We build assembly lines on which workpiece pallets change level between an upper and a lower conveyor.
We need a servo-driven vertical lifter that carries one pallet, on a short conveyor section of ours, between those levels.

1. Payload is a 30 kg pallet. The conveyor section adds about 10 kg and stays on the lifter. It stands on two cross profiles, 45 mm with 10 mm slots and oblong holes in the slot floors. They lie 154 and 449 mm in front of the middle line of the lifter's M8 bolts (item 5). The lifter must offer fixings for its cable holder.
2. The underside of the section must stop at any taught height from 190 to 590 mm above the lower mounting face, within 0.5 mm.
3. Lifting speed is 500 mm/s, in two-shift work.
4. The load must stay up when power fails or the emergency stop is pressed. An overrun at full speed must break nothing.
5. The line's frame offers two horizontal faces 870 mm apart, each with four M8 fixings on 336 x 46 mm. It also has four upright pads, 30 mm square, each with an M6 thread. They are 260 mm apart, 23 mm beyond the horizontal faces and 44 mm in front of the M8 middle line. The horizontal faces end 35 mm in front of that line.
6. Width is at most 420 mm, depth at most 560 mm and mass at most 65 kg.
7. Supply is single-phase 220 V, for at most 750 W of rated motor power, and 24 V DC. The servo drive and the safety relay stand in our cabinet.
8. It works in a dry indoor hall, inside the line's guard.
9. Greasing and the change of wearing parts must be possible with the lifter in the line.
10. We need 120 a year, at a middle price.

## Design

**What hangs on the lift**

The pallet and the conveyor section weigh 40 kg, and I allow 10 kg for the carriage. That is 50 kg x 9.81 = 490 N. Reaching 500 mm/s in a quarter of a second takes 2 m/s², another 100 N, and I allow 60 N for friction. The lift needs 650 N, or 325 W at full speed.

The load also hangs well forward. With the rail seats 36 mm in front of the M8 middle line, its centre lies 265 mm in front of them. The guides see 40 x 9.81 x 0.265 = 104 N m all day.

**Fitting the travel into 870 mm**

A pneumatic cylinder is cheap, but it doesn't stop at any taught height. A ball screw does. However, a carriage 213 mm high, with the 400 mm asked for and 25 mm to stop at each end, uses 663 mm of the 870. An in-line servo about 144 mm long then leaves 63 mm for a coupling, the screw's bearings, two end plates and the buffers. A servo beside the screw would need a belt of its own. A toothed belt needs only a pulley at each end, so I take the belt. A counterweight would relieve the motor, but 30 kg of it would break the mass limit.

The motor can't go behind the frame. Gearbox and motor end 304 mm from the pulley's middle and the arms reach 435 mm forward, so the depth would be 739 mm. I point the drive forward, under the conveyor section. The carriage's arms pass on either side of it, and a notch in the carriage plate clears the gearbox. With the carriage on its lower pads the notch still has 15 mm of air above the gearbox plate.

Two size 25 profile rails stand 260 mm apart, each with two blocks 115 mm apart. The overhang puts 104 / (2 x 0.115) = 450 N on each block, against a rating of 26.5 kN. What I buy with this size is stiffness at the far seat, 413 mm out. Two rails both fixed hard would bind, so the near one lies against a milled shoulder and is the master. The far one is tightened from the carriage.

The frame is two 50 x 50 x 4 mm tubes of S235 between end plates of 10 mm, milled to 9. The pulley mounts are welded in between 10 mm cross plates. In an overrun the idler can pull 12,400 N, as worked out below, 36 mm in front of those plates, so each is twisted by about 223 N m. That gives 3 x 223,000 / (95 x 10²) = 70 N/mm² in shear, and S235 yields only at about 136. A bolted aluminium profile frame would need its rails and pulleys shimmed on every unit. The welded one is stress-relieved, and then both rail seats and both pulley seats are milled in one clamping. The end faces are milled too, to 868 mm with 0.3 mm either way. A frame of the full 870 mm would have no play between the line's faces and might not go in. Slotted steel shims come in the box and fill the gap at the eight M8 bolts, in nominal size 1 mm at each face.

**The drive, worked back from the pallet**

The belt is HTD 8M, 30 mm wide, with steel cords, on pulleys of 26 teeth: 208 mm a turn. At 500 mm/s the pulley turns at 144 rpm. A 20:1 planetary gearbox brings the motor to 2,885 rpm, just under its rated 3,000.

A 750 W servo gives 2.39 N m. With 90% efficiency the rated pull is 2.39 x 20 x 0.9 / 0.0331 = 1,300 N, twice the need. A 400 W motor of about 1.27 N m would give 690 N, only 6% above the need. The drive must be limited to twice rated torque, 86 N m at the gearbox. Three times would be 129 N m, above its 110 N m rating.

I tension each strand to 1,300 N. Even if the slack side loses the whole 650 N, it stays tight. At rest the two strands put 2,600 N on the gearbox shaft, whose taper roller bearings allow 4,000 N. Driving hard onto the lower pads can exceed that for a moment, because the short lower strand then takes most of the pull, so the overrun test must cover the shaft too. By the stop forces estimated below, the rotor's momentum adds (12,000 - 3,090) x 5 / 11 = 4,050 N to the pull, so the shaft sees about 2,600 + 2,600 + 4,050 = 9,250 N and the gears (2,600 + 4,050) x 0.0331 = 220 N m. A lower torque limit alone can't cure that, so a gearbox that bears both must be taken; its room under the carriage's notch and its mass are still to be checked. The idler runs on two 6204 bearings, on an axle held at both ends. An overrun onto the upper pads slackens the lower strand and loads the idler with 2 x (2,600 + (10,000 - 2,110) x 5 / 11) = 12,400 N. The two bearings' static rating is 13,100 N, too near for an estimate, so the idler belongs in the overrun test as well.

The hanging load asks 490 x 0.0331 / 20 = 0.81 N m at the rotor. The motor's spring-applied brake holds 3.2 N m.

The belt is open-ended. Its upper end is clamped to an anchor block on the carriage, and its lower end to a block that a jack screw draws upward. Each clamp grips seven teeth, 186 N a tooth at rest. In an overrun onto the lower pads the short strand can reach 1,300 + 2,600 + 4,050 = 7,950 N, or 1,140 N a tooth. That must be compared with the belt maker's limits for teeth and cords before release, and if it exceeds them, the belt must be wider or the clamps longer. Two M5 screws then lock the lower block through a slot. Their heads bear on a step only 1.75 mm wide each side, so they get 3 N m and thread lock, and the jack screw carries the belt.

**When the carriage runs too far**

Optical switches trip 25 mm before the pads. Stopping in that length takes 0.5² / (2 x 0.025) = 5 m/s². Downward that is 50 x 14.8 = 740 N plus the rotor's share, well within the 2,600 N peak pull.

If the drive keeps pushing, the plate meets polyurethane pads on four steel stops. The loaded carriage brings only 6 J and the motor's rotor about 5 J, but 2,600 N of pull and 490 N of weight over 9 mm of squeeze add 28 J. Each pad of a pair takes about 20 J. I estimate up to 6,000 N on each lower stop and 5,000 N on each upper one, still to be tested. The force acts 52 mm in front of the strip that carries the rail, so each stop is dowelled into it. The strips run on through notches in the end plates, which gives the lower stops a longer heel.

**Arms, cables and making 120 a year**

The carriage plate, arms, pulley housings and belt blocks are milled from 6061 and anodised, because 120 sets a year don't pay for casting tools. Each arm is 15 x 85 mm. Two M8 screws clamp it to the plate's edge and two dowels set it square. Four bought gusset brackets carry the cross profiles. Their M6 screws stand 22 mm above the seats and need the oblong holes in the slots. A steel rod ties the arms in front of the motor. Five M4 threads in each arm take the holder for the section's cable.

None of my own cables moves. The motor stands still, and the switch leads run down the near column to a junction box behind the drive mount.

Rails and blocks go on the painted frame first, then the switches and housings. On the bench the belt is laid round the drive and idler units and its ends are clamped. The whole loop then goes into the open housings from the front. Carriage plate, belt tension, tabs, stops, arms and service strap follow.

For a belt change in the line, the drive housing's chamber has a radius of 40 mm. A belt riding on the pulley's tooth tips reaches 37.9 mm, so a new end can be pushed round the braked pulley. The blocks have grease nipples, and the pads come off with two screws each. Only belt and brake would hold the carriage up meanwhile, so a steel strap of 25 x 6 mm must hang it from the far upper stop before anyone reaches in under it or opens the belt. The strap is kept on the far arm with its two M6 screws. The pallet is taken off, the carriage is set down on its lower pads and, with the power locked off, the strap is unscrewed from the arm. It goes back there in the same way. Next the carriage is driven to 595 mm and the power is locked off again. Then the strap is screwed to the fronts of the stop and the carriage plate, from above the section and never from under it. Should the drive pull down all the same, the strap takes 2,600 + 490 = 3,090 N, which is 28 N/mm² beside its hole, against 235 for its steel, and 154 N/mm² across each M6 screw, against about 700 in shear for class 12.9. For the upper pads the carriage is set down on the lower ones instead.

**Against the brief**

Still missing from the model below is the stronger gearbox, which holds up its release. The shims and the transport stand are not drawn in it either.

- Payload 30 kg plus the section: met, 650 N needed and 1,300 N rated.
- Profiles at 154 and 449 mm: met, with seats 118 and 413 mm in front of the rail seats, plus 36 mm to the M8 line. Fixings for the cable holder: met, five M4 threads in each arm.
- Heights 190 to 590 mm: met, 165 to 607 mm between the limit switches.
- Stopping within 0.5 mm: to be tested, as gearbox play and belt stretch both enter.
- 500 mm/s: met at 2,885 rpm. Two-shift life: to be tested.
- Load held at rest without power: met, nearly four times. A stop on the brake alone: to be tested. A full-speed overrun: missed at the gearbox, whose shaft would see 9,250 N against 4,000 N and whose gears 220 N m against 110 N m; the belt and its clamps are still to be worked out, and the other parts are to be tested.
- Mounting: met in nominal size at both faces and all four pads, with 1 mm of shims at each face. The frame goes in if the line's faces stand at least 868.3 mm apart; the line's tolerance is still to be asked for, and the fit to be tested.
- Width 371 mm over the ends of the seat screws, which stand 12 mm out of the arms, depth 506 mm, mass about 56 kg: met, the mass only if the stronger gearbox adds no more than 9 kg.
- 220 V, 750 W and 24 V: met, with one 220 V servo of 750 W and a brake and switches for 24 V. Dry hall, inside the guard: met, with a painted frame and greased guides.
- Service in the line: met by layout, but safe only with the strap on; the belt change, and fitting the strap behind the conveyor section, are to be tried.
- Middle price at 120 a year: not costed. Quotes for the bought parts and the milling are needed before release, and the buyer must be asked for a price limit.

I accept some weak spots. Belt and rails are open, so the lifter relies on the line's guard. The lower tabs hang 39 mm below the foot plate, so it can't stand on its own. At 56 kg it could topple onto a fitter, so each lifter leaves our works with its foot plate bolted to a steel transport stand, and stays on it until a hoist holds it. The stand is 500 mm square and 60 mm high under the foot plate. Its middle lies under the lifter's centre of mass, about 30 mm in front of the rail seats. That centre is less than 500 mm up, so with 250 mm to each edge the lifter must lean more than 26 degrees to fall. The gearbox as drawn is safe only while the drive's torque limit is set and no overrun happens, and the lock screws must not be tightened by feel.

design.py (build123d, millimetres) builds the pieces and their assembly, and ends with product, the parts list, where each made piece names the folder of its shop programs. Its other words: bodies: what moves as one, the first standing still; joins: how the copies of a body hold; joints: a tree, each at 0 in the pose drawn; stops: copies that meet at the end of a range; couples: gears, screws, belts and cables; cables: drawn only; order: each copy with the way it comes from, and how far; show: about six seconds of the product at work; stands: false if it is held, hung or bolted down; mounted: what a wall, door or bench holds; carries: the load of its use; yearly: how many are made in a year; spec: the ratings, loads, sizes and flows of such a product; drives: what moves each axis; tools: tool points with their payload; tolerances: datums, sizes and fits that matter, by piece. Part 1 of 3:

FILE: design.py
"""Servo belt lifter for workpiece pallets: x forward from the rail seats, y across, z up."""

import math

from build123d import *


# Metric screws: pitch, clearance hole, counterbore and its depth, ISO 4762 head and key; cap screws are of class 12.9
PITCH = {3: 0.5, 4: 0.7, 5: 0.8, 6: 1, 8: 1.25}
CORE = {3: 2.5, 4: 3.3, 5: 4.2, 6: 5, 8: 6.8}
CLEAR = {3: 3.4, 4: 4.5, 5: 5.5, 6: 6.6, 8: 9}
SINK = {5: (9.5, 5.5), 6: (11, 6.5), 8: (14, 8.5)}
HEAD = {3: (5.5, 2.5), 4: (7, 3), 5: (8.5, 4), 6: (10, 5), 8: (13, 6)}
WASHER = {4: (4.3, 9, 0.8), 6: (6.4, 12, 1.6)}  # ISO 7089
DOWEL_D, DOWEL_L, DOWEL_DEEP = 6, 20, 12  # ISO 8734, half its length in each piece
DOWEL_PRESS, DOWEL_SLIP, DOWEL_DRILL = 5.97, 6.03, 5.8
LEAD_IN = 0.5

# Welded frame
FOOT_Z = 39  # the lower tabs hang this far under the foot plate, which stands on 1 of shims
END_L, END_W, END_T, END_R = 360, 70, 9, 5  # 10 plate, milled after welding: the frame is 2 shorter than the line's 870
END_HOLES = [(x, y) for x in (-23, 23) for y in (-168, 168)]
COLUMN, COLUMN_L, COLUMN_R = 50, 850, 6
COLUMN_WALL = 4
TAP_ROOM = 9  # behind the rail strip's threads, which are cut after welding
COLUMN_Y = 130
STRIP_W, STRIP_T = 40, 11
STRIP_L, STRIP_PLAY = 868, 0.5  # the strips run on through a notch in each end plate
COLUMN_X = -STRIP_T - COLUMN / 2
COLUMN_Z = FOOT_Z + END_T
MIDDLE_Z = COLUMN_Z + COLUMN_L / 2
COLUMN_IN = COLUMN_Y - COLUMN / 2
GUSSET_L, GUSSET_H, GUSSET_CUT = 25, 60, 15
AXLE_IN = 45  # from an end plate to its pulley's axis
DRIVE_Z, IDLER_Z = COLUMN_Z + AXLE_IN, COLUMN_Z + COLUMN_L - AXLE_IN
CROSS_H, CROSS_T = 95, 10
MOUNT_H, MOUNT_T = 80, 16  # each pulley housing sits on the raised face of a mount, which is welded to the end plate between two cross plates
CROSS_X = COLUMN_X - CROSS_T / 2

# Profile rails and blocks, size 25 to ISO 12090
RAIL_L, RAIL_W, RAIL_H, RAIL_WAIST, RAIL_PITCH, RAIL_SCREWS = 750, 23, 22, 16.6, 60, 13
RAIL_HOLE, RAIL_SINK = 7, 9
RAIL_Z = 445
RAIL_HOLES = [(k - (RAIL_SCREWS - 1) / 2) * RAIL_PITCH for k in range(RAIL_SCREWS)]
BLOCK_W, BLOCK_H, BLOCK_L, BLOCK_STEEL, BLOCK_GAP, BLOCK_DEEP = 48, 40, 84, 58, 5.5, 8
BLOCK_HOLES = [(x, y) for x in (-17.5, 17.5) for y in (-17.5, 17.5)]
NIPPLE_X, NIPPLE_THREAD = 31, 5.5  # DIN 71412 C
DATUM_H, DATUM_L = 3, 740  # the near rail is the master, and lies against this shoulder of its strip
RIB_W, RIB_H = 5, 4  # its two blocks lie against this rib of the carriage plate

# Tabs, stops and pads
TAB_W, TAB_L, TAB_T, TAB_R = 40, 68, 18, 3
TAB_FOOT, TAB_RELIEF = 20, 8
LOWER_FOOT = 35  # a lower tab bears down to the strip's end, as the heel of its stop
TAB_SCREWS = [(-11, 0), (11, 0)]
TAB_SLOT_Y, TAB_SLOT_L = 43, 12
TAB_Z = (COLUMN_Z + TAB_FOOT / 2, COLUMN_Z + COLUMN_L - TAB_FOOT / 2)
STOP, STOP_REACH, STOP_EDGE, STOP_PITCH = 40, 60, 1, 20
UPPER_GRIP, LOWER_GRIP = 35.5, 32.5  # metal under the screw heads, which are tightened to 15 N m
STOP_DOWEL_IN, STOP_DOWEL_DEEP, LONG_DOWEL_L = 7, 14, 36  # a dowel between a stop's screws takes the blow into the strip
STOP_SCREWS = [(0, -STOP_PITCH / 2), (0, STOP_PITCH / 2)]
LOWER_STOP_Z, UPPER_STOP_Z = TAB_Z[0] - STOP_PITCH / 2, 843
PAD_W, PAD_T, PAD_H, PAD_X = 38, 15, 25, 52  # 90 Shore A: an overrun at full speed and peak pull squeezes the pads by 9
PAD_DEEP, PAD_SINK_D, PAD_LEDGE, SLEEVE_D, SLEEVE_L = 8, 9.5, 6.3, 6, 6  # the screws tighten on steel sleeves, their heads 14 under the face
PAD_SCREWS = [(-12, 0), (12, 0)]

# Belt and pulleys, HTD 8M to ISO 13050
BELT_PITCH, BELT_W, TEETH = 8, 30, 26
BELT_BACK, BELT_LAND, BELT_TOOTH_H, BELT_TOOTH_R, BELT_ROOT_R = 1.55, 0.69, 3.2, 2.55, 0.8
BELT_TENSION = 1300  # N in each strand, set by the jack screw
PITCH_R = TEETH * BELT_PITCH / (2 * math.pi)
TIP_R, BACK_R = PITCH_R - BELT_LAND, PITCH_R + BELT_BACK
GROOVE_R, GROOVE_DEEP, GROOVE_FLANK, GROOVE_TIP_R = 2.68, 3.3, 11.3, 0.87  # H8M groove for 22 to 27 teeth
PULLEY_W, FLANGE_D, FLANGE_T, FLANGE_FLARE = 33, 71, 1.5, 10  # both pulleys have two flanges, flared to lead the belt in
PULLEY_SIDE = PULLEY_W / 2 + FLANGE_T
HUB_D, WASHER_RECESS_D, WASHER_RECESS = 34, 32, 6.5
KEY_W, KEY_L, KEY_SHAFT, KEY_HUB = 6, 28, 3.5, 2.8  # DIN 6885 A
END_WASHER_D, END_WASHER_T = 30, 4
BEARING_6204, BEARING_6202, BEARING_6006 = (20, 28.6, 47, 14), (15, 21.4, 35, 11), (30, 37.5, 55, 13)  # bore, inner ring, outside, width
BEARING_32006, CUP_W, CUP_RACE, CUP_ANGLE = (30, 44, 55, 17), 13, 44, 16  # taper rollers: width of the cup, its bore at the back, its slope
SHOULDER_D, SHOULDER_T = 41, 2  # between the idler's outer rings
AXLE_SEAT, IDLER_FLOAT = BEARING_6204[0] - 0.01, 0.4  # the standing inner rings slide on the axle, and float between collar and circlip
CIRCLIP_GROOVE_D, CIRCLIP_GROOVE_W, CIRCLIP_T = 19, 1.3, 1.2  # DIN 471 20

# Pulley housings
HOUSING_W, HOUSING_T, HOUSING_FLOOR, HOUSING_R = 135, 50, 5, 4
HOUSING_SCREWS = [(x, y) for x in (-55, 55) for y in (-30, 30)]
HOUSING_DOWELS, PLATE_DOWELS = [(-55, 0), (55, 0)], [(-55, -10), (55, 10)]
CHAMBER_R, DRIVE_CHAMBER_R = 37, 40  # a belt's end can be pushed round the braked drive pulley, clear of its teeth
IDLER_H, COVER_T = 80, 15
COVER_DOWELS, COVER_JACKS = [(-40, 30), (40, 30)], [(-40, -30), (40, -30)]
COVER_TAPS, COVER_TAP_DEEP = (-30, 30), 8
AXLE_D, AXLE_PRESS, AXLE_COLLAR = 25, 0.05, 28
AXLE_TAIL, AXLE_PLAY, AXLE_END_PLAY = 18, 0.03, 0.5  # the tail's shoulder stands clear of the housing's floor, and its end of the mount
DRIVE_H, DRIVE_LIFT, GEARBOX_PLATE_T, GEARBOX_PLATE_SINK = 90, 1, 20, 13.5
WINDOW_Y, WINDOW_W = 32, 20
SCREW_ROOM_D = 24  # for the pulley's end screw
HOUSING_X = -HOUSING_T / 2
AXLE_SHOULDER = SHOULDER_T / 2 + BEARING_6204[3]
AXLE_END_Z = HOUSING_X + AXLE_END_PLAY
AXLE_TAIL_Z = AXLE_END_Z + HOUSING_FLOOR
CIRCLIP_Z = -AXLE_SHOULDER - IDLER_FLOAT - CIRCLIP_T

# Planetary gearbox, size 90; lengths from its output flange toward the motor
GEARBOX_X = HOUSING_T / 2 + GEARBOX_PLATE_T
GEARBOX_FLANGE, GEARBOX_FLANGE_T, GEARBOX_D, GEARBOX_L = 90, 10, 81, 115
GEARBOX_BLEND, GREASE_PLUG_Z, TOP_PLUG_AT = 3, 78, (12, 109)
GEARBOX_PILOT, GEARBOX_PILOT_L, PILOT_PLAY = 80, 18, 0.03
GEARBOX_SCREWS = [(50 * math.cos(a), 50 * math.sin(a)) for a in map(math.radians, (45, 135, 225, 315))]
SHAFT_D, SHAFT_L = 22, 36
SHAFT_END = -GEARBOX_PLATE_T - SHAFT_L
ADAPTER_Z, ADAPTER_D = 95, 104
RING_Z = (26, 70)
MODULE, RING_TEETH, PLANET_PIN = 0.9, 72, 8
FIRST_SUN, FIRST_PLANET, FIRST_Z, FIRST_W = 18, 27, 58, 10
SECOND_SUN, SECOND_PLANET, SECOND_Z, SECOND_W = 24, 24, 34, 16
FIRST_ORBIT, SECOND_ORBIT = MODULE * (FIRST_SUN + FIRST_PLANET) / 2, MODULE * (SECOND_SUN + SECOND_PLANET) / 2
FIRST_RATIO, SECOND_RATIO = 1 + RING_TEETH / FIRST_SUN, 1 + RING_TEETH / SECOND_SUN
PLANET_ANGLES = (0, 120, 240)
CUP_BACKS, SETTING_NUT_D = (7, 9), 40  # the output shaft carries the belt in two taper roller bearings, back to back
INPUT_BEARING_Z, INPUT_SEAL_Z = 73, 87.5  # the seal's lip faces the grease
SEAL_D, SEAL_W = 47, 7
CLAMP_AT, CLAMP_SEAT = (14, 105.5), 7  # the hub's clamp screw and the plug over it

# Servo motor, 80 mm flange; lengths from its flange toward its back
MOTOR_X = GEARBOX_X + GEARBOX_L
MOTOR, MOTOR_L, MOTOR_FLANGE_T, MOTOR_NOTCH, MOTOR_CAP_Z = 80, 144, 8, 24, 124
MOTOR_PITS, CAP_SEAM, CAP_PLUG_Z = [(17, 5.5), (23, 5.5)], 4, 140
MOTOR_PILOT, MOTOR_PILOT_L, MOTOR_SHAFT_D, MOTOR_SHAFT_L = 70, 3, 19, 35
MOTOR_SCREWS = [(45 * math.cos(a), 45 * math.sin(a)) for a in map(math.radians, (45, 135, 225, 315))]
STATOR_D, STATOR_BORE, STATOR_Z, STATOR_L, WINDING = 70, 42, 26, 50, 6
MOTOR_BEARINGS, EARTH_Z, BRAKE_Z, ENCODER_Z = (2, 86), 68, 99, 127
SOCKETS = {"power": (72, 26, 28, 13), "brake": (100, 18, 18, 9), "encoder": (132, 20, 22, 13)}  # place, length, width, height
MOTOR_TORQUE, EFFICIENCY, TORQUE_LIMIT = 2.39, 0.9, 2  # the drive's limit keeps the gearbox under its 110 N m

# Carriage
CARRIAGE_X, CARRIAGE_Z = BLOCK_H, 548
CARRIAGE_W, CARRIAGE_H, CARRIAGE_T = 316, 213, 20
NOTCH_W, NOTCH_H, NOTCH_R = 200, 60, 12
BLOCK_ROWS = (48.5, 163.5)
CARRIAGE_SCREWS = [(s * COLUMN_Y + x, row + y) for s in (-1, 1) for row in BLOCK_ROWS for x, y in BLOCK_HOLES]
ANCHOR_Y, ANCHOR_ROWS = -46, (163, 183, 203)
SLOT_AT, SLOT_L, SLOT_W = 112, 66, 9
SLOT_SINK = 9  # the lock screws' heads lie in the slot, on a step
GUIDE_DEEP, GUIDE_PLAY = 2, 0.2  # a groove in the plate's back keeps both belt blocks upright
SIGHT_AT, SIGHT_W, SIGHT_H, SIGHT_R = (69, 159), 20, 31, 7
FLAG_SCREWS = [(-76, 71), (-76, 111)]
UP = UPPER_STOP_Z - STOP / 2 - PAD_H - CARRIAGE_Z - CARRIAGE_H
DOWN = LOWER_STOP_Z + STOP / 2 + PAD_H - CARRIAGE_Z

# Belt ends
CLAMP_W, CLAMP_T, CLAMP_TEETH = 56, 12, 7
CLAMP_L = CLAMP_TEETH * BELT_PITCH
CLAMP_SCREWS = [(x, y) for x in (-22, 22) for y in (-10, 10)]
CLAMP_GROOVE_W, CLAMP_GROOVE_DEEP, CLAMP_GROOVE_R, CLAMP_GROOVE_EDGE = 5.3, 3.7, 2.5, 0.7  # the edges are eased for the teeth's roots
CLAMP_Z = (DRIVE_Z + 69 * BELT_PITCH, DRIVE_Z + 80 * BELT_PITCH)
CHANNEL_W, CHANNEL_DEEP = 31, 2  # the clamp seats on the block and squeezes the belt by a tenth
CLAMP_Y = -BACK_R + CHANNEL_DEEP
BELT_BLOCK_W, BELT_BLOCK_FOOT = 42, 13
BELT_BLOCK_X, BELT_BLOCK_Y = CARRIAGE_X + GUIDE_DEEP, (ANCHOR_Y - BELT_BLOCK_W / 2, ANCHOR_Y + BELT_BLOCK_W / 2)
ANCHOR_UNDER = 32  # from the clamp's middle to the anchor block's underside
LOCK_SCREWS = (-4, 20)  # they clamp the tension block to the plate once the belt is tight, and are tightened to 3 N m only, for the slot's narrow step
JACK_L, JACK_DEEP, NUT_AF, NUT_T = 100, 26, 13, 4

# Arms and seats
ARM_L, ARM_H, ARM_T, ARM_BEVEL = 395, 85, 15, 41
ROOT_L, ROOT_H, ROOT_R = 41, 90, 3.5  # round inside corner
ARM_SCREWS, ARM_DOWELS = [(10, 10), (10, 80)], [(10, 39), (10, 55)]
ARM_TAPS = [(25, 10 + 15 * k) for k in range(4)] + [(66, 10)]
ROD_AT, ROD_D, ROD_DEEP, ROD_CROSS_HOLE = (327, 42), 20, 12, 4
STRAP_W, STRAP_T, STRAP_ROW, STRAP_IN, STRAP_THREAD = 25, 6, 200, 12, 15  # for service the strap hangs the carriage plate from the far upper stop
STRAP_PITCH = UPPER_STOP_Z - CARRIAGE_Z - STRAP_ROW
STRAP_AT = (200, 42)  # it is kept on the far arm; the near arm's threads stay empty
STRAP_SCREWS = [(STRAP_AT[0] + s * STRAP_PITCH / 2, STRAP_AT[1]) for s in (-1, 1)]
SEAT_AT = (78, 373)
SHANK_ROOM = 5  # for the plain shank of a seat screw
SEAT, SEAT_WALL, SEAT_CHEEK, SEAT_TIP, SEAT_R = 40, 6, 4, 9, 5.5
SEAT_SCREW, SEAT_STUD, SEAT_STUD_HOLE = 28, 26, 6.2
SEAT_KEY_W, SEAT_KEY_H, SEAT_KEY = 9.9, 1.5, (2, 33)  # for the 10 mm slot of a 45 mm profile with 4.5 lips, with oblong holes in its floor for the screws' ends
SEAT_LUG_AT, SEAT_LUG_L, LUG_PLAY, LUG_POCKET = 21, 30, 0.1, 2  # the lug on a seat's back lies in a pocket of the arm, which levels it
SLOT_NUT = (19.5, 9.8, 6, 2.5)  # length, width, head, neck

# Switches
SHEET, BEND_R = 3, 2.5
FLAG_Y, FLAG_TIP, FLAG_BLADE, FLAG_FOOT, FLAG_H, FLAG_TAPER = -86.5, -52, 40, 19, 54, (30, 10)
FLAG_TRAVEL = 3  # to set the blade in the middle of the switches' slots
FLAG_Z = CARRIAGE_Z + (FLAG_SCREWS[0][1] + FLAG_SCREWS[1][1]) / 2
LIMIT_RUN, HOME_RUN = 25, 85  # from a switch's trip to the pads: room to stop from full speed, which the flag's blade outlasts
SWITCH_Z = (FLAG_Z - FLAG_BLADE / 2 + DOWN + LIMIT_RUN, FLAG_Z - FLAG_BLADE / 2 + DOWN + HOME_RUN, FLAG_Z + FLAG_BLADE / 2 + UP - LIMIT_RUN)  # lower limit, home, upper limit
SWITCH_X, SWITCH_BASE, SWITCH_DROP = COLUMN_X - COLUMN / 2, 6.5, 7  # brackets and clips are screwed to the near column from behind
SWITCH_SCREWS = [(-9.5, -SWITCH_DROP), (9.5, -SWITCH_DROP)]
FIXING_Y = -115
BRACKET_H, BRACKET_EDGE, BRACKET_R, BRACKET_PITCH, BRACKET_TRAVEL = 38, (8, 15), 2, 14, 8
LEAD_D, CLIP_AT = 3, (400, 560)
CLIP_REACH, CLIP_W, CLIP_BAND, CLIP_LEGS = 9.5, 10, 1.2, 2.6
JUNCTION, JUNCTION_T, JUNCTION_PORTS = 56, 20, (-18, 0, 18)
JUNCTION_SCREWS = [(0, -21), (0, 21)]
PLUG_L = 26
EARTH_AT, EARTH_PORT, LUG_T, LUG_L, LUG_BARREL, TOOTHED_T = (60, 15), 5, 0.8, 13, 4.4, 0.5

ON_FLOOR = (Align.CENTER, Align.CENTER, Align.MIN)
BRACKET_SCREWS = [z - SWITCH_DROP + s * BRACKET_PITCH / 2 for z in SWITCH_Z for s in (-1, 1)]
COLUMN_TAPS = [(FIXING_Y + COLUMN_Y, z - COLUMN_Z) for z in (*BRACKET_SCREWS, *CLIP_AT)]
STRIP_TAPS = [(0, RAIL_Z + z - MIDDLE_Z) for z in RAIL_HOLES] + [(0, UPPER_STOP_Z + z - MIDDLE_Z) for _, z in STOP_SCREWS]
STRIP_TAPS += [(y, z - MIDDLE_Z) for z in TAB_Z for y, _ in TAB_SCREWS] + [(0, TAB_Z[0] - MIDDLE_Z)]
STRIP_DOWELS = [(0, z - MIDDLE_Z) for z in (LOWER_STOP_Z, UPPER_STOP_Z)]


def facing(way, x=0, y=0, z=0):
    """The plane through a point whose normal points that way; its own y is up on upright faces."""
    across, normal = {"+X": ((0, 1, 0), (1, 0, 0)), "-X": ((0, -1, 0), (-1, 0, 0)), "+Y": ((-1, 0, 0), (0, 1, 0)),
                      "-Y": ((1, 0, 0), (0, -1, 0)), "+Z": ((1, 0, 0), (0, 0, 1)), "-Z": ((1, 0, 0), (0, 0, -1))}[way]
    return Plane(origin=(x, y, z), x_dir=across, z_dir=normal)


def at(way, x, y, z, turn=0):
    return facing(way, x, y, z).location * Rot(0, 0, turn)


def drilled(size, thread):
    """Depth of the core hole under a blind thread."""
    return thread + 3 * PITCH[size]


def hole(diameter, depth):
    Cylinder(diameter / 2, depth, align=(Align.CENTER, Align.CENTER, Align.MAX), mode=Mode.SUBTRACT)


def blind_thread(size, depth):
    hole(size, depth)
    hole(CORE[size], drilled(size, depth))


def screw_seat(size, through, sink=None):
    hole(CLEAR[size], through)
    hole(SINK[size][0], sink or SINK[size][1])


def fitted_hole(diameter, depth):
    """A reamed or bored hole with its lead-in."""
    hole(diameter, depth)
    Cone(diameter / 2, diameter / 2 + LEAD_IN, LEAD_IN, align=(Align.CENTER, Align.CENTER, Align.MAX), mode=Mode.SUBTRACT)


def blind_dowel(diameter, depth=DOWEL_DEEP):
    fitted_hole(diameter, depth)
    hole(DOWEL_DRILL, depth + 1)


def outline(corners):
    """A face through corners (x, y) or (x, y, radius)."""
    with BuildSketch() as face:
        with BuildLine():
            Polyline(*[c[:2] for c in corners], close=True)
        make_face()
        for c in corners:
            if len(c) > 2:
                fillet(face.vertices().sort_by_distance((*c[:2], 0))[0], c[2])
    return face.sketch


def turned(profile):
    """A solid of revolution about z through corners (radius, z)."""
    with BuildPart() as part:
        with BuildSketch(Plane.XZ):
            add(outline(profile))
        revolve(axis=Axis.Z)
    return part.part


def tube(outside, inside, z0, z1):
    return turned([(inside / 2, z0), (outside / 2, z0), (outside / 2, z1), (inside / 2, z1)])


def box_corners(x0, y0, x1, y1, *radius):
    return [(x0, y0, *radius), (x1, y0, *radius), (x1, y1, *radius), (x0, y1, *radius)]


def slot_corners(x, y, width, length):
    """An upright slot about a point."""
    return box_corners(x - width / 2, y - length / 2, x + width / 2, y + length / 2, width / 2)


# Frame


def make_column():
    with BuildPart() as column:
        with BuildSketch():
            RectangleRounded(COLUMN, COLUMN, COLUMN_R)
            RectangleRounded(COLUMN - 2 * COLUMN_WALL, COLUMN - 2 * COLUMN_WALL, COLUMN_R - COLUMN_WALL, mode=Mode.SUBTRACT)
        extrude(amount=COLUMN_L)
        with Locations(facing("+X", COLUMN / 2, 0, COLUMN_L / 2)), Locations(*STRIP_TAPS):
            hole(TAP_ROOM, 2 * COLUMN_WALL)
        with Locations(*[facing("-X", -COLUMN / 2, y, z) for y, z in COLUMN_TAPS]):
            hole(4, 2 * COLUMN_WALL)  # M4 for the switches and clips; the far column is drilled alike and its holes stay empty
    return column.part


END_NOTCH = STRIP_W / 2 + STRIP_PLAY
END_OUTLINE = box_corners(-END_W / 2, -END_L / 2, END_W / 2, END_L / 2, END_R)
END_OUTLINE[2:2] = [(x, y + side) for y in (-COLUMN_Y, COLUMN_Y)
                    for x, side in ((END_W / 2, -END_NOTCH), (COLUMN / 2, -END_NOTCH), (COLUMN / 2, END_NOTCH), (END_W / 2, END_NOTCH))]


def make_end_plate():
    with BuildPart() as plate:
        with BuildSketch():
            add(outline(END_OUTLINE))
            with Locations(*END_HOLES):
                Circle(CLEAR[8] / 2, mode=Mode.SUBTRACT)
        extrude(amount=END_T)
    return plate.part


GUSSET_OUTLINE = [(0, 0), (GUSSET_L, 0), (GUSSET_L, GUSSET_H - GUSSET_CUT), (GUSSET_L - GUSSET_CUT, GUSSET_H), (0, GUSSET_H)]


def make_gusset():
    with BuildPart() as gusset:
        extrude(outline(GUSSET_OUTLINE), amount=CROSS_T, dir=(0, 0, 1))
    return gusset.part


CROSS_W = COLUMN_IN - HOUSING_W / 2
CROSS_OUTLINE, MOUNT_OUTLINE = (box_corners(-width / 2, -AXLE_IN, width / 2, CROSS_H - AXLE_IN) for width in (CROSS_W, HOUSING_W))


def make_cross_plate():
    with BuildPart() as plate:
        extrude(outline(CROSS_OUTLINE), amount=CROSS_T)
    return plate.part


def make_idler_mount():
    with BuildPart() as mount:
        extrude(outline(MOUNT_OUTLINE), amount=CROSS_T)
        Box(HOUSING_W, MOUNT_H, MOUNT_T, align=ON_FLOOR)
        with Locations((0, 0, MOUNT_T)):
            with Locations(*HOUSING_SCREWS):
                hole(8, MOUNT_T)
            with Locations(*HOUSING_DOWELS):
                fitted_hole(DOWEL_PRESS, MOUNT_T)
    return mount.part


def make_drive_mount():
    with BuildPart() as mount:
        add(make_idler_mount())
        with Locations((0, 0, MOUNT_T)), Locations(*JUNCTION_SCREWS, EARTH_AT):
            hole(4, MOUNT_T)
    return mount.part


def make_rail_strip():
    with BuildPart() as strip:
        Box(STRIP_W, STRIP_L, STRIP_T, align=ON_FLOOR)
        with Locations((0, 0, STRIP_T)):
            with Locations(*STRIP_TAPS):
                hole(6, STRIP_T)
            with Locations(*STRIP_DOWELS):
                blind_dowel(DOWEL_PRESS, STOP_DOWEL_IN)
    return strip.part


def make_master_strip():
    with BuildPart() as strip:
        add(make_rail_strip())
        with Locations((RAIL_W / 2, RAIL_Z - MIDDLE_Z, STRIP_T)):
            Box((STRIP_W - RAIL_W) / 2, DATUM_L, DATUM_H, align=(Align.MIN, Align.CENTER, Align.MIN))
    return strip.part


TAB_OUTLINE = box_corners(-TAB_W / 2, -TAB_FOOT / 2, TAB_W / 2, TAB_L - TAB_FOOT / 2, TAB_R)
TAB_HOLES, TAB_DOWEL = [(0, 0), (0, STOP_PITCH)], (0, STOP_PITCH / 2)


def tab_blank(foot):
    with BuildPart() as tab:
        with BuildSketch():
            add(outline(TAB_OUTLINE))
            with Locations((0, TAB_SLOT_Y)):
                SlotOverall(TAB_SLOT_L, CLEAR[6], rotation=90, mode=Mode.SUBTRACT)
        extrude(amount=TAB_T)
        with Locations((0, foot - TAB_FOOT / 2, 0)):
            Box(TAB_W, TAB_L, TAB_RELIEF, align=(Align.CENTER, Align.MIN, Align.MIN), mode=Mode.SUBTRACT)
        with Locations((0, 0, TAB_T)), Locations(*TAB_SCREWS):
            screw_seat(6, TAB_T)
    return tab.part


def make_upper_tab():
    with BuildPart() as tab:
        add(tab_blank(TAB_FOOT))
        with Locations((0, 0, TAB_T)), Locations(*TAB_HOLES):
            hole(6, TAB_T)
    return tab.part


def make_lower_tab():
    """The stop's upper screw and its dowel pass through into the strip; its lower screw ends in the tab."""
    with BuildPart() as tab:
        add(tab_blank(LOWER_FOOT))
        with Locations((0, 0, TAB_T)):
            with Locations(TAB_HOLES[0]):
                hole(CLEAR[6], TAB_T)
            with Locations(TAB_HOLES[1]):
                hole(6, TAB_T)
        with Locations(facing("-Z", *TAB_DOWEL)):
            fitted_hole(DOWEL_SLIP, TAB_T)
    return tab.part


STOP_OUTLINE = box_corners(-STOP / 2, -STOP / 2, STOP / 2, STOP / 2, STOP_EDGE)


def stop_block(length, grip):
    with BuildPart() as stop:
        extrude(outline(STOP_OUTLINE), amount=length)
        with Locations((0, 0, length)), Locations(*STOP_SCREWS):
            screw_seat(6, length, length - grip)
        with Locations(facing("-Z")):
            blind_dowel(DOWEL_SLIP, STOP_DOWEL_DEEP)
        with Locations(facing("+Y", 0, STOP / 2, length - STOP_REACH + PAD_X)), Locations(*PAD_SCREWS):
            blind_thread(4, PAD_DEEP)
    return stop.part


def make_upper_stop():
    with BuildPart() as stop:
        add(stop_block(STOP_REACH, UPPER_GRIP))
        with Locations((STRAP_IN, 0, STOP_REACH)):
            blind_thread(6, STRAP_THREAD)  # for the service strap; the near stop's stays empty
    return stop.part


def make_lower_stop():
    return stop_block(STOP_REACH - TAB_T, LOWER_GRIP)


PAD_OUTLINE = box_corners(-PAD_W / 2, -PAD_T / 2, PAD_W / 2, PAD_T / 2, STOP_EDGE)


def make_buffer_pad():
    with BuildPart() as pad:
        extrude(outline(PAD_OUTLINE), amount=PAD_H)
        with Locations((0, 0, PAD_H)), Locations(*PAD_SCREWS):
            hole(SLEEVE_D, PAD_H)
            hole(PAD_SINK_D, PAD_H - PAD_LEDGE)
    return pad.part


# Idler


IDLER_OUTLINE = box_corners(-HOUSING_W / 2, -IDLER_H / 2, HOUSING_W / 2, IDLER_H / 2, STOP_EDGE)
COVER_OUTLINE = box_corners(-HOUSING_W / 2, -IDLER_H / 2, HOUSING_W / 2, IDLER_H / 2, HOUSING_R)


def make_idler_housing():
    with BuildPart() as housing:
        extrude(outline(IDLER_OUTLINE), amount=HOUSING_T)
        with BuildSketch(Plane.XY.offset(HOUSING_FLOOR)):
            Circle(CHAMBER_R)
            Rectangle(2 * CHAMBER_R, IDLER_H, align=(Align.CENTER, Align.MAX))
        extrude(amount=HOUSING_T, mode=Mode.SUBTRACT)
        with Locations((0, 0, HOUSING_FLOOR)):
            fitted_hole(AXLE_TAIL, HOUSING_FLOOR)
        with Locations((0, 0, HOUSING_T)):
            with Locations(*HOUSING_SCREWS):
                hole(CLEAR[8], HOUSING_T)
            with Locations(*COVER_DOWELS):
                blind_dowel(DOWEL_PRESS)
        with Locations(facing("-Z")), Locations(*HOUSING_DOWELS):
            blind_dowel(DOWEL_SLIP)
    return housing.part


def make_idler_cover():
    with BuildPart() as cover:
        extrude(outline(COVER_OUTLINE), amount=COVER_T)
        with Locations((0, 0, COVER_T)):
            with Locations(*HOUSING_SCREWS):
                screw_seat(8, COVER_T)
            with Locations(*COVER_JACKS):
                hole(6, COVER_T)  # M6, to push the cover off its dowels
        with Locations(facing("-Z")):
            fitted_hole(AXLE_D, COVER_T)
        with Locations(*[facing("-Z", x, y) for x, y in COVER_DOWELS]):
            fitted_hole(DOWEL_SLIP, COVER_T)
        with Locations(*[facing("+Y", x, IDLER_H / 2, COVER_T / 2) for x in COVER_TAPS]):
            blind_thread(4, COVER_TAP_DEEP)
    return cover.part


def make_idler_axle():
    tail, seat, head = (AXLE_TAIL - AXLE_PLAY) / 2, AXLE_SEAT / 2, (AXLE_D + AXLE_PRESS) / 2
    front = HOUSING_T / 2 + COVER_T
    with BuildPart() as axle:
        add(turned([(0, AXLE_END_Z), (tail - LEAD_IN, AXLE_END_Z), (tail, AXLE_END_Z + LEAD_IN), (tail, AXLE_TAIL_Z),
                    (seat - LEAD_IN, AXLE_TAIL_Z), (seat, AXLE_TAIL_Z + LEAD_IN), (seat, AXLE_SHOULDER),
                    (AXLE_COLLAR / 2, AXLE_SHOULDER), (AXLE_COLLAR / 2, HOUSING_T / 2), (head, HOUSING_T / 2),
                    (head, front - LEAD_IN), (head - LEAD_IN, front), (0, front)]))
        add(tube(AXLE_COLLAR, CIRCLIP_GROOVE_D, CIRCLIP_Z, CIRCLIP_Z + CIRCLIP_GROOVE_W), mode=Mode.SUBTRACT)
    return axle.part


# Drive


DRIVE_OUTLINE = box_corners(-HOUSING_W / 2, DRIVE_LIFT - DRIVE_H / 2, HOUSING_W / 2, DRIVE_H / 2, STOP_EDGE)
GEARBOX_PLATE_OUTLINE = box_corners(-HOUSING_W / 2, -DRIVE_H / 2, HOUSING_W / 2, DRIVE_H / 2, HOUSING_R)


def make_drive_housing():
    with BuildPart() as housing:
        extrude(outline(DRIVE_OUTLINE), amount=HOUSING_T)
        with BuildSketch(Plane.XY.offset(HOUSING_FLOOR)):
            Circle(DRIVE_CHAMBER_R)
            with Locations((-WINDOW_Y, DRIVE_H / 2), (WINDOW_Y, DRIVE_H / 2)):
                SlotCenterToCenter(DRIVE_H, WINDOW_W, rotation=90)
        extrude(amount=HOUSING_T, mode=Mode.SUBTRACT)
        with Locations((0, 0, HOUSING_T)):
            hole(SCREW_ROOM_D, HOUSING_T)
            with Locations(*HOUSING_SCREWS):
                hole(CLEAR[8], HOUSING_T)
            with Locations(*PLATE_DOWELS):
                blind_dowel(DOWEL_PRESS)
        with Locations(facing("-Z")), Locations(*HOUSING_DOWELS):
            blind_dowel(DOWEL_SLIP)
    return housing.part


def make_gearbox_plate():
    with BuildPart() as plate:
        extrude(outline(GEARBOX_PLATE_OUTLINE), amount=GEARBOX_PLATE_T)
        with Locations((0, 0, GEARBOX_PLATE_T)):
            fitted_hole(GEARBOX_PILOT, GEARBOX_PLATE_T)  # H7, for the pilot of a size 90 gearbox
            with Locations(*HOUSING_SCREWS):
                screw_seat(8, GEARBOX_PLATE_T, GEARBOX_PLATE_SINK)
        with Locations(facing("-Z")), Locations(*GEARBOX_SCREWS):
            screw_seat(6, GEARBOX_PLATE_T)
        with Locations(*[facing("-Z", x, y) for x, y in PLATE_DOWELS]):
            blind_dowel(DOWEL_SLIP)
    return plate.part


def make_end_washer():
    with BuildPart() as washer:
        Cylinder(END_WASHER_D / 2, END_WASHER_T, align=ON_FLOOR)
        chamfer(washer.edges().sort_by(Axis.Z)[-1], LEAD_IN)
        Hole(CLEAR[8] / 2)
    return washer.part


# Carriage


CARRIAGE_OUTLINE = [(-CARRIAGE_W / 2, 0), (-NOTCH_W / 2, 0), (-NOTCH_W / 2, NOTCH_H, NOTCH_R), (NOTCH_W / 2, NOTCH_H, NOTCH_R),
                    (NOTCH_W / 2, 0), (CARRIAGE_W / 2, 0), (CARRIAGE_W / 2, CARRIAGE_H), (-CARRIAGE_W / 2, CARRIAGE_H)]
ARM_THREAD, ANCHOR_THREAD, CLAMP_THREAD, LOCK_THREAD = 20, 18, 11, 13
RIB_Y, GUIDE_W, SLOT_RUN = BLOCK_W / 2 - COLUMN_Y, BELT_BLOCK_W + GUIDE_PLAY, SLOT_L - SLOT_W


def make_carriage_plate():
    with BuildPart() as plate:
        with BuildSketch():
            add(outline(CARRIAGE_OUTLINE))
            with Locations((ANCHOR_Y, SLOT_AT)):
                SlotCenterToCenter(SLOT_RUN, CLEAR[5], rotation=90, mode=Mode.SUBTRACT)
            with Locations(SIGHT_AT):
                RectangleRounded(SIGHT_W, SIGHT_H, SIGHT_R, mode=Mode.SUBTRACT)
        extrude(amount=CARRIAGE_T)
        with BuildSketch(Plane.XY.offset(CARRIAGE_T)), Locations((ANCHOR_Y, SLOT_AT)):
            SlotCenterToCenter(SLOT_RUN, SLOT_W, rotation=90)
        extrude(amount=-SLOT_SINK, mode=Mode.SUBTRACT)
        with Locations((ANCHOR_Y, 0, 0)):
            Box(GUIDE_W, CARRIAGE_H, GUIDE_DEEP, align=(Align.CENTER, Align.MIN, Align.MIN), mode=Mode.SUBTRACT)
        with Locations((RIB_Y, 0, 0)):
            Box(RIB_W, CARRIAGE_H, RIB_H, align=(Align.MIN, Align.MIN, Align.MAX))
        with Locations((0, 0, CARRIAGE_T)):
            with Locations(*CARRIAGE_SCREWS):
                screw_seat(6, CARRIAGE_T)
            with Locations(*[(ANCHOR_Y, row) for row in ANCHOR_ROWS]):
                screw_seat(8, CARRIAGE_T)
            with Locations(*FLAG_SCREWS):
                hole(5, CARRIAGE_T)
            with Locations((COLUMN_Y - STRAP_IN, STRAP_ROW)):
                blind_thread(6, STRAP_THREAD)  # for the service strap
        for way, side in (("-X", -CARRIAGE_W / 2), ("+X", CARRIAGE_W / 2)):
            with Locations(*[facing(way, side, y, z) for z, y in ARM_SCREWS]):
                blind_thread(8, ARM_THREAD)
            with Locations(*[facing(way, side, y, z) for z, y in ARM_DOWELS]):
                blind_dowel(DOWEL_PRESS)
    return plate.part


def belt_block_outline():
    """Seen from above, with the belt's middle at x = 0 and the carriage plate to the right."""
    (back, front), foot = BELT_BLOCK_Y, BELT_BLOCK_X - BELT_BLOCK_FOOT
    return [(-CLAMP_W / 2, back), (BELT_BLOCK_X, back), (BELT_BLOCK_X, front), (foot, front), (foot, CLAMP_Y), (-CLAMP_W / 2, CLAMP_Y)]


def belt_block(under):
    with BuildPart() as block:
        with BuildSketch(Plane.XY.offset(-under)):
            add(outline(belt_block_outline()))
            with Locations((0, CLAMP_Y)):
                Rectangle(CHANNEL_W, 2 * CHANNEL_DEEP, mode=Mode.SUBTRACT)
        extrude(amount=under + CLAMP_L / 2)
        with Locations(facing("+Y", y=CLAMP_Y)), Locations(*CLAMP_SCREWS):
            blind_thread(5, CLAMP_THREAD)
    return block.part


def make_anchor_block():
    with BuildPart() as block:
        add(belt_block(ANCHOR_UNDER))
        with Locations(*[facing("+X", BELT_BLOCK_X, ANCHOR_Y, CARRIAGE_Z + row - CLAMP_Z[1]) for row in ANCHOR_ROWS]):
            blind_thread(8, ANCHOR_THREAD)
        with Locations(facing("-Z", 0, ANCHOR_Y, -ANCHOR_UNDER)):
            blind_thread(8, JACK_DEEP)
    return block.part


def make_tension_block():
    with BuildPart() as block:
        add(belt_block(CLAMP_L / 2))
        with Locations(*[facing("+X", BELT_BLOCK_X, ANCHOR_Y, z) for z in LOCK_SCREWS]):
            blind_thread(5, LOCK_THREAD)
        with Locations((0, ANCHOR_Y, CLAMP_L / 2)):
            hole(CLEAR[8], CLAMP_L)
    return block.part


CLAMP_OUTLINE = box_corners(-CLAMP_W / 2, -CLAMP_L / 2, CLAMP_W / 2, CLAMP_L / 2, STOP_EDGE)
CLAMP_GROOVES = [(k - (CLAMP_TEETH - 1) / 2) * BELT_PITCH for k in range(CLAMP_TEETH)]
CLAMP_GROOVE_L = CHANNEL_W + 2 * CLAMP_GROOVE_R


def make_belt_clamp():
    with BuildPart() as groove:
        Box(CLAMP_GROOVE_L, CLAMP_GROOVE_W, 2 * CLAMP_GROOVE_DEEP)
        fillet(groove.edges(), CLAMP_GROOVE_R)
    with BuildPart() as clamp:
        extrude(outline(CLAMP_OUTLINE), amount=CLAMP_T)
        with Locations(*[(0, y) for y in CLAMP_GROOVES]):
            add(groove.part, mode=Mode.SUBTRACT)
        chamfer([edge for rim in clamp.faces().filter_by(Plane.XY).sort_by(Axis.Z)[0].inner_wires() for edge in rim.edges()], CLAMP_GROOVE_EDGE)
        with Locations((0, 0, CLAMP_T)), Locations(*CLAMP_SCREWS):
            screw_seat(5, CLAMP_T)
    return clamp.part


ARM_OUTLINE = [(0, 0), (ARM_L - ARM_BEVEL, 0), (ARM_L, ARM_BEVEL), (ARM_L, ARM_H), (ROOT_L, ARM_H, ROOT_R), (ROOT_L, ROOT_H), (0, ROOT_H)]
ARM_SEATS, ARM_POCKETS = ([(x, ARM_H - down) for x in SEAT_AT] for down in (SEAT_SCREW, SEAT_LUG_AT))


def make_near_arm():
    with BuildPart() as arm:
        extrude(outline(ARM_OUTLINE), amount=ARM_T, dir=(0, 0, 1))
        with Locations((0, 0, ARM_T)):
            with Locations(*ARM_SCREWS):
                screw_seat(8, ARM_T)
            with Locations(ROD_AT):
                screw_seat(5, ARM_T)
            with Locations(*ARM_SEATS, *STRAP_SCREWS):
                hole(6, ARM_T)
            with Locations(*ARM_TAPS):
                hole(4, ARM_T)  # M4, for the conveyor section's cable holder
        with Locations(*[facing("-Z", x, y) for x, y in ARM_DOWELS]):
            fitted_hole(DOWEL_SLIP, ARM_T)
        with Locations(*[facing("-Z", x, y) for x, y in ARM_SEATS]):
            hole(CLEAR[6], SHANK_ROOM)
        with BuildSketch(), Locations(*ARM_POCKETS):
            SlotOverall(SEAT_LUG_L + LUG_PLAY, SEAT_KEY_W + LUG_PLAY, rotation=90)
        extrude(amount=LUG_POCKET, mode=Mode.SUBTRACT)
    return arm.part


def make_far_arm():
    with BuildPart() as arm:
        add(mirror(make_near_arm(), about=Plane.YZ, mode=Mode.PRIVATE))
    return arm.part


def make_cross_rod():
    with BuildPart() as rod:
        Cylinder(ROD_D / 2, CARRIAGE_W)
        chamfer(rod.edges().filter_by(GeomType.CIRCLE), LEAD_IN)
        with Locations(facing("+Z", z=CARRIAGE_W / 2), facing("-Z", z=-CARRIAGE_W / 2)):
            blind_thread(5, ROD_DEEP)
        with Locations(facing("+Y", y=ROD_D / 2)):
            hole(ROD_CROSS_HOLE, ROD_D)  # a pin holds the rod here while its screws are tightened
    return rod.part


def make_service_strap():
    with BuildPart() as strap:
        with BuildSketch():
            SlotOverall(STRAP_PITCH + STRAP_W, STRAP_W)
            with Locations((-STRAP_PITCH / 2, 0), (STRAP_PITCH / 2, 0)):
                Circle(CLEAR[6] / 2, mode=Mode.SUBTRACT)
        extrude(amount=STRAP_T)
    return strap.part


# Switch sheet metal


def bent_angle(leg_x, leg_y):
    """The section of a right-angle bend, with its inside faces on the axes."""
    return outline([(leg_x, 0), (0, 0, BEND_R), (0, leg_y), (-SHEET, leg_y), (-SHEET, -SHEET, BEND_R + SHEET), (leg_x, -SHEET)])


FLAG_REACH = CARRIAGE_X - SHEET - FLAG_TIP
FLAG_SLOTS = [(y - FLAG_Y - SHEET / 2, CARRIAGE_Z + z - FLAG_Z) for y, z in FLAG_SCREWS]


def make_sensor_flag():
    """x runs along the blade, y along the foot."""
    wide, narrow = (CARRIAGE_X - SHEET - x for x in FLAG_TAPER)
    with BuildPart() as flag:
        extrude(bent_angle(FLAG_REACH, FLAG_FOOT - SHEET), amount=FLAG_H / 2, both=True)
        with BuildSketch(Plane.XZ):
            for s in (-1, 1):
                add(outline([(wide, s * FLAG_H / 2), (narrow, s * FLAG_BLADE / 2), (FLAG_REACH, s * FLAG_BLADE / 2), (FLAG_REACH, s * FLAG_H / 2)]))
        extrude(amount=SHEET, both=True, mode=Mode.SUBTRACT)
        with BuildSketch(Plane.YZ), Locations(*FLAG_SLOTS):
            SlotCenterToCenter(FLAG_TRAVEL, CLEAR[5])
        extrude(amount=-SHEET, mode=Mode.SUBTRACT)
    return flag.part


BRACKET_SLOT_X, BRACKET_SLOT_L = FIXING_Y - FLAG_Y, BRACKET_PITCH + BRACKET_TRAVEL
BRACKET_OUTLINE = box_corners(BRACKET_SLOT_X - BRACKET_EDGE[0], -BRACKET_H / 2, BRACKET_EDGE[1], BRACKET_H / 2, BRACKET_R)
BRACKET_TAPS = [(x, 0) for x, _ in SWITCH_SCREWS]


def make_switch_bracket():
    with BuildPart() as bracket:
        with BuildSketch():
            add(outline(BRACKET_OUTLINE))
            with Locations((BRACKET_SLOT_X, 0)):
                SlotCenterToCenter(BRACKET_SLOT_L, CLEAR[4], rotation=90, mode=Mode.SUBTRACT)
        extrude(amount=SHEET)
        with Locations((0, 0, SHEET)), Locations(*BRACKET_TAPS):
            hole(3, SHEET)
    return bracket.part


# Bought: guides, belt, pulleys and bearings


def rail_section(play=0):
    w, n, h = RAIL_W / 2 + play, RAIL_WAIST / 2 + play, RAIL_H
    half = [(w, -play), (w, 0.45 * h), (n, 0.58 * h), (n, 0.68 * h), (w, 0.8 * h), (w, 0.95 * h + play), (w - 0.05 * h, h + play)]
    return outline(half + [(-x, z) for x, z in half[::-1]])


def make_profile_rail():
    with BuildPart() as rail:
        with BuildSketch(Plane.XZ):
            add(rail_section())
        extrude(amount=RAIL_L / 2, both=True)
        with Locations(*[(0, y, RAIL_H) for y in RAIL_HOLES]):
            CounterBoreHole(RAIL_HOLE / 2, SINK[6][0] / 2, RAIL_SINK)
    return rail.part


def make_guide_block():
    with BuildPart() as block:
        with Locations((0, 0, BLOCK_GAP)):
            Box(BLOCK_W, BLOCK_STEEL, BLOCK_H - BLOCK_GAP, align=ON_FLOOR)
            chamfer(block.edges().filter_by(Axis.Y).group_by(Axis.Z)[-1], 0.8)
            Box(BLOCK_W - 1, BLOCK_L, BLOCK_H - BLOCK_GAP - 1.5, align=ON_FLOOR)  # end caps with wipers
        with BuildSketch(Plane.XZ):
            add(rail_section(0.15))
        extrude(amount=BLOCK_L, both=True, mode=Mode.SUBTRACT)
        with Locations((0, 0, BLOCK_H)), Locations(*BLOCK_HOLES):
            hole(6, BLOCK_DEEP)
        with Locations(facing("-Y", 0, -BLOCK_L / 2, NIPPLE_X)):
            hole(6, BLOCK_DEEP)
        with Locations(facing("+Y", 0, BLOCK_L / 2, NIPPLE_X)):
            hole(6, 0.5)  # the plug in the second grease port
            hole(3, 2.5)
    return block.part


def make_grease_nipple():
    with BuildPart() as nipple:
        with BuildSketch():
            RegularPolygon(4.5, 6, major_radius=False, rotation=30)
        extrude(amount=12.5)
        Cylinder(3, NIPPLE_THREAD, align=(Align.CENTER, Align.CENTER, Align.MAX))
        with Locations(facing("+X", z=8)):
            add(turned([(0, 0), (3, 0), (3, 4.5), (2.45, 5.9), (2.45, 7.3), (3.25, 8.3), (3.25, 9.4), (1.6, 12), (0, 12)]))
    return nipple.part


def make_timing_belt():
    """Cut from the roll, with an end in each clamp."""
    span, wrap = IDLER_Z - DRIVE_Z, math.pi * PITCH_R
    length = 2 * (span + wrap)  # one loop, without the gap between the clamps

    def point(along, radius):
        half, run = divmod(along % length, span + wrap)
        angle = max(run - span, 0) / PITCH_R
        x, y = -radius * math.cos(angle), min(run, span) + radius * math.sin(angle)
        return (-x, span - y) if half else (x, y)

    def land(a, b):
        on_pulley = (a + b) / 2 % (span + wrap) > span
        return Edge.make_three_point_arc(point(a, TIP_R), point((a + b) / 2, TIP_R), point(b, TIP_R)) if on_pulley else Edge.make_line(point(a, TIP_R), point(b, TIP_R))

    def arc(middle, *spots):
        return Edge.make_three_point_arc(*[point(middle + along, TIP_R - deep) for along, deep in spots])

    slope = math.asin((BELT_ROOT_R + BELT_TOOTH_R - BELT_TOOTH_H) / (BELT_ROOT_R + BELT_TOOTH_R))  # of the flank, where tooth and root fillet meet
    foot = (BELT_ROOT_R + BELT_TOOTH_R) * math.cos(slope)
    root = [(foot - BELT_ROOT_R * math.sin(a), BELT_ROOT_R * (1 - math.cos(a))) for a in ((math.pi / 2 - slope) * k / 2 for k in range(3))]
    back_root = [(-along, deep) for along, deep in root]
    edges = []
    for k in range(round(length / BELT_PITCH)):
        middle = k * BELT_PITCH
        edges += [arc(middle, *back_root), arc(middle, back_root[-1], (0, BELT_TOOTH_H), root[-1]), arc(middle, *root[::-1]), land(middle + foot, middle + BELT_PITCH - foot)]
    with BuildPart() as belt:
        with BuildSketch(Plane.XY.offset(-BELT_W / 2)):
            with Locations((0, span / 2)):
                SlotCenterToCenter(span, 2 * BACK_R, rotation=90)
            add(Face(Wire(edges)), mode=Mode.SUBTRACT)
        extrude(amount=BELT_W)
    return belt.part


def pulley_blank():
    """A catalogue pulley's hobbed rim, with its two flanges."""
    flank = math.radians(GROOVE_FLANK)
    apex, outside = TIP_R - GROOVE_DEEP + GROOVE_R - GROOVE_R / math.sin(flank), TIP_R + 1
    mouth, lip = (outside - apex) * math.tan(flank), (FLANGE_D / 2 - TIP_R) * math.tan(math.radians(FLANGE_FLARE))
    groove = outline([(apex, 0, GROOVE_R), (outside, -mouth), (outside, mouth)])
    flange = turned([(0, PULLEY_W / 2), (TIP_R + 0.1, PULLEY_W / 2), (FLANGE_D / 2, PULLEY_W / 2 + lip), (FLANGE_D / 2, PULLEY_SIDE + lip), (TIP_R + 0.1, PULLEY_SIDE), (0, PULLEY_SIDE)])
    with BuildPart() as pulley:
        with BuildSketch() as rim:
            Circle(TIP_R)
            with PolarLocations(0, TEETH):
                add(groove, mode=Mode.SUBTRACT)
            fillet([v for v in rim.vertices() if math.hypot(v.X, v.Y) > TIP_R - 0.01], GROOVE_TIP_R)
        extrude(amount=PULLEY_W / 2, both=True)
        add([flange, flange.mirror(Plane.XY)])
    return pulley.part


def make_drive_pulley():
    """Bored, keywayed and counterbored by its maker, for the gearbox's shaft."""
    with BuildPart() as pulley:
        add(pulley_blank())
        Cylinder(HUB_D / 2, HOUSING_T / 2, align=ON_FLOOR)
        with Locations((0, 0, HOUSING_T / 2)):
            fitted_hole(SHAFT_D, HOUSING_T)
        with Locations(facing("-Z", z=-PULLEY_SIDE)):
            hole(WASHER_RECESS_D, WASHER_RECESS)
        Box(SHAFT_D / 2 + KEY_HUB, KEY_W, HOUSING_T, align=(Align.MIN, Align.CENTER, Align.CENTER), mode=Mode.SUBTRACT)
    return pulley.part


def make_idler_pulley():
    """Sold with its two bearings pressed in."""
    with BuildPart() as pulley:
        add(pulley_blank())
        Cylinder(SHOULDER_D / 2, 2 * PULLEY_SIDE, mode=Mode.SUBTRACT)
        with Locations(facing("+Z", z=PULLEY_SIDE), facing("-Z", z=-PULLEY_SIDE)):
            fitted_hole(BEARING_6204[2], PULLEY_SIDE - SHOULDER_T / 2)
    return pulley.part


def make_inner_ring(size):
    bore, race, _, width = size
    return tube(race, bore, 0, width)


def make_outer_ring(size):
    """With its balls and seals."""
    _, race, outside, width = size
    lip, edge = race / 2 + 0.05, (race + 2 * outside) / 6
    return turned([(lip, 0.3), (edge, 0.3), (edge, 0), (outside / 2, 0), (outside / 2, width), (edge, width), (edge, width - 0.3), (lip, width - 0.3)])


def make_circlip():
    inner, lug, gap = CIRCLIP_GROOVE_D / 2, 4, 3.6
    with BuildPart() as ring:
        with BuildSketch():
            with Locations((0, 0.5)):
                Circle(inner + 2.1)
            with Locations((0, -0.6 * inner)):
                Rectangle(gap + 2 * lug, inner, align=(Align.CENTER, Align.MAX))
            Circle(inner + lug, mode=Mode.INTERSECT)
            Circle(inner, mode=Mode.SUBTRACT)
            Rectangle(gap, 2 * inner, align=(Align.CENTER, Align.MAX), mode=Mode.SUBTRACT)
            with Locations((-3.8, -10.9), (3.8, -10.9)):
                Circle(1, mode=Mode.SUBTRACT)
        extrude(amount=CIRCLIP_T)
    return ring.part


def make_parallel_key():
    with BuildPart() as key:
        with BuildSketch():
            SlotOverall(KEY_L, KEY_W)
        extrude(amount=KEY_W)
        chamfer(key.edges().group_by(Axis.Z)[0] + key.edges().group_by(Axis.Z)[-1], 0.3)
    return key.part


# Bought: the planetary gearbox


def gear_face(teeth, addendum=1, dedendum=1.25, thinner=0.1, turn=0):
    """A 20 degree involute wheel with a tooth on its x axis, turned by so many pitches."""
    pitch_r = MODULE * teeth / 2
    base, root, tip = pitch_r * math.cos(math.radians(20)), pitch_r - dedendum * MODULE, pitch_r + addendum * MODULE

    def involute(r):
        angle = math.acos(min(base / r, 1))
        return math.tan(angle) - angle

    def point(r, k, side):
        angle = 2 * math.pi * (k + turn) / teeth + side * ((math.pi * MODULE / 2 - thinner) / (2 * pitch_r) + involute(pitch_r) - involute(r))
        return r * math.cos(angle), r * math.sin(angle)

    edges = []
    for k in range(teeth):
        edges += [Edge.make_three_point_arc(point(root, k, -1), point(pitch_r, k, -1), point(tip, k, -1)),
                  Edge.make_line(point(tip, k, -1), point(tip, k, 1)),
                  Edge.make_three_point_arc(point(tip, k, 1), point(pitch_r, k, 1), point(root, k, 1)),
                  Edge.make_line(point(root, k, 1), point(root, k + 1, -1))]
    return Face(Wire(edges))


def make_gearbox_housing():
    with BuildPart() as housing:
        with BuildSketch():
            RectangleRounded(GEARBOX_FLANGE, GEARBOX_FLANGE, 5)
            with Locations(*GEARBOX_SCREWS):
                Circle(3, mode=Mode.SUBTRACT)
        extrude(amount=GEARBOX_FLANGE_T)
        Cylinder(GEARBOX_D / 2, RING_Z[0], align=ON_FLOOR)
        fillet(housing.edges().filter_by(GeomType.CIRCLE).filter_by_position(Axis.Z, GEARBOX_FLANGE_T, GEARBOX_FLANGE_T).sort_by(SortBy.RADIUS)[-1], GEARBOX_BLEND)
        pilot = (GEARBOX_PILOT - PILOT_PLAY) / 2
        add(turned([(0, 0), (0, -GEARBOX_PILOT_L), (pilot - LEAD_IN, -GEARBOX_PILOT_L), (pilot, LEAD_IN - GEARBOX_PILOT_L), (pilot, 0)]))
        (front, back), seat, wall = CUP_BACKS, BEARING_32006[2] / 2, BEARING_32006[2] / 2 - 3
        add(turned([(0, -GEARBOX_PILOT_L), (seat, -GEARBOX_PILOT_L), (seat, front), (wall, front), (wall, back), (seat, back), (seat, RING_Z[0]), (0, RING_Z[0])]), mode=Mode.SUBTRACT)
    return housing.part


def cup_race(z):
    return CUP_RACE / 2 + z * math.tan(math.radians(CUP_ANGLE))


def make_bearing_cup():
    return turned([(cup_race(0), 0), (BEARING_32006[2] / 2, 0), (BEARING_32006[2] / 2, CUP_W), (cup_race(CUP_W), CUP_W)])


def make_bearing_cone():
    """With its rollers and cage."""
    bore, rib, _, width = BEARING_32006
    small, large = 2, width - 3
    return turned([(bore / 2, 0), (rib / 2 - 3, 0), (rib / 2 - 3, small), (cup_race(small) - 0.05, small), (cup_race(large) - 0.05, large),
                   (rib / 2, large), (rib / 2, width), (bore / 2, width)])

def make_setting_nut():
    """It sets the play of the taper rollers, and the output seal runs on it."""
    return tube(SETTING_NUT_D, BEARING_32006[0], -GEARBOX_PILOT_L, CUP_BACKS[0] - BEARING_32006[3])


def make_ring_gear():
    with BuildPart() as ring:
        with BuildSketch(Plane.XY.offset(RING_Z[0])):
            Circle(GEARBOX_D / 2)
            add(gear_face(RING_TEETH, 1.25, 0.7, -0.1), mode=Mode.SUBTRACT)
        extrude(amount=RING_Z[1] - RING_Z[0])
    return ring.part


def make_gearbox_adapter():
    with BuildPart() as adapter:
        with BuildSketch(Plane.XY.offset(ADAPTER_Z)):
            Rectangle(MOTOR + 1, MOTOR + 1)
            Circle(ADAPTER_D / 2, mode=Mode.INTERSECT)
            with Locations(*MOTOR_SCREWS):
                Circle(2.5, mode=Mode.SUBTRACT)
        extrude(amount=GEARBOX_L - ADAPTER_Z)
        with BuildSketch(Plane.XY.offset(RING_Z[1])):
            Circle(GEARBOX_D / 2 - 0.01)
        extrude(amount=ADAPTER_Z - RING_Z[1])
        seat, back, pilot = BEARING_6006[2] / 2, INPUT_BEARING_Z + BEARING_6006[3], GEARBOX_L - MOTOR_PILOT_L - 1
        add(turned([(0, RING_Z[1]), (SEAL_D / 2, RING_Z[1]), (SEAL_D / 2, INPUT_BEARING_Z), (seat, INPUT_BEARING_Z), (seat, back), (SEAL_D / 2, back),
                    (SEAL_D / 2, ADAPTER_Z), (28, ADAPTER_Z), (28, pilot), (MOTOR_PILOT / 2, pilot), (MOTOR_PILOT / 2, GEARBOX_L), (0, GEARBOX_L)]), mode=Mode.SUBTRACT)
        with Locations(facing("-X", -(MOTOR + 1) / 2, *CLAMP_AT), facing("+Y", -TOP_PLUG_AT[0], (MOTOR + 1) / 2, TOP_PLUG_AT[1])):
            hole(9, 0.6)  # the plugs over the clamp screw
            hole(4, 3)
        with Locations(facing("-X", -GEARBOX_D / 2, 0, GREASE_PLUG_Z)):
            hole(4, 2)  # grease plug
    return adapter.part


def make_output_shaft():
    """With the carrier of the second stage."""
    journal, disc = BEARING_32006[0] / 2, CUP_BACKS[1] + BEARING_32006[3]
    with BuildPart() as shaft:
        add(turned([(0, SHAFT_END), (SHAFT_D / 2 - LEAD_IN, SHAFT_END), (SHAFT_D / 2, SHAFT_END + LEAD_IN), (SHAFT_D / 2, -GEARBOX_PLATE_T), (journal, -GEARBOX_PLATE_T),
                    (journal, disc), (20, disc), (20, disc + 1), (29, disc + 1), (29, SECOND_Z - 0.1), (0, SECOND_Z - 0.1)]))
        with Locations((0, 0, SECOND_Z - 0.1)):
            hole(PLANET_PIN + 0.05, 7)
            with PolarLocations(SECOND_ORBIT, 3):
                Cylinder(PLANET_PIN / 2, SECOND_W + 0.2, align=ON_FLOOR)
        with Locations((0, 0, SECOND_Z + SECOND_W + 0.1)), PolarLocations(SECOND_ORBIT, 3):
            Cylinder(PLANET_PIN / 2 + 2, 1, align=ON_FLOOR)
        with BuildSketch(facing("+X", SHAFT_D / 2 - KEY_SHAFT, 0, SHAFT_END + SHAFT_L / 2)):
            SlotOverall(KEY_L, KEY_W, rotation=90)
        extrude(amount=KEY_W, mode=Mode.SUBTRACT)
        with Locations(facing("-Z", z=SHAFT_END)):
            hole(8, 19)  # DIN 332 centre thread
    return shaft.part
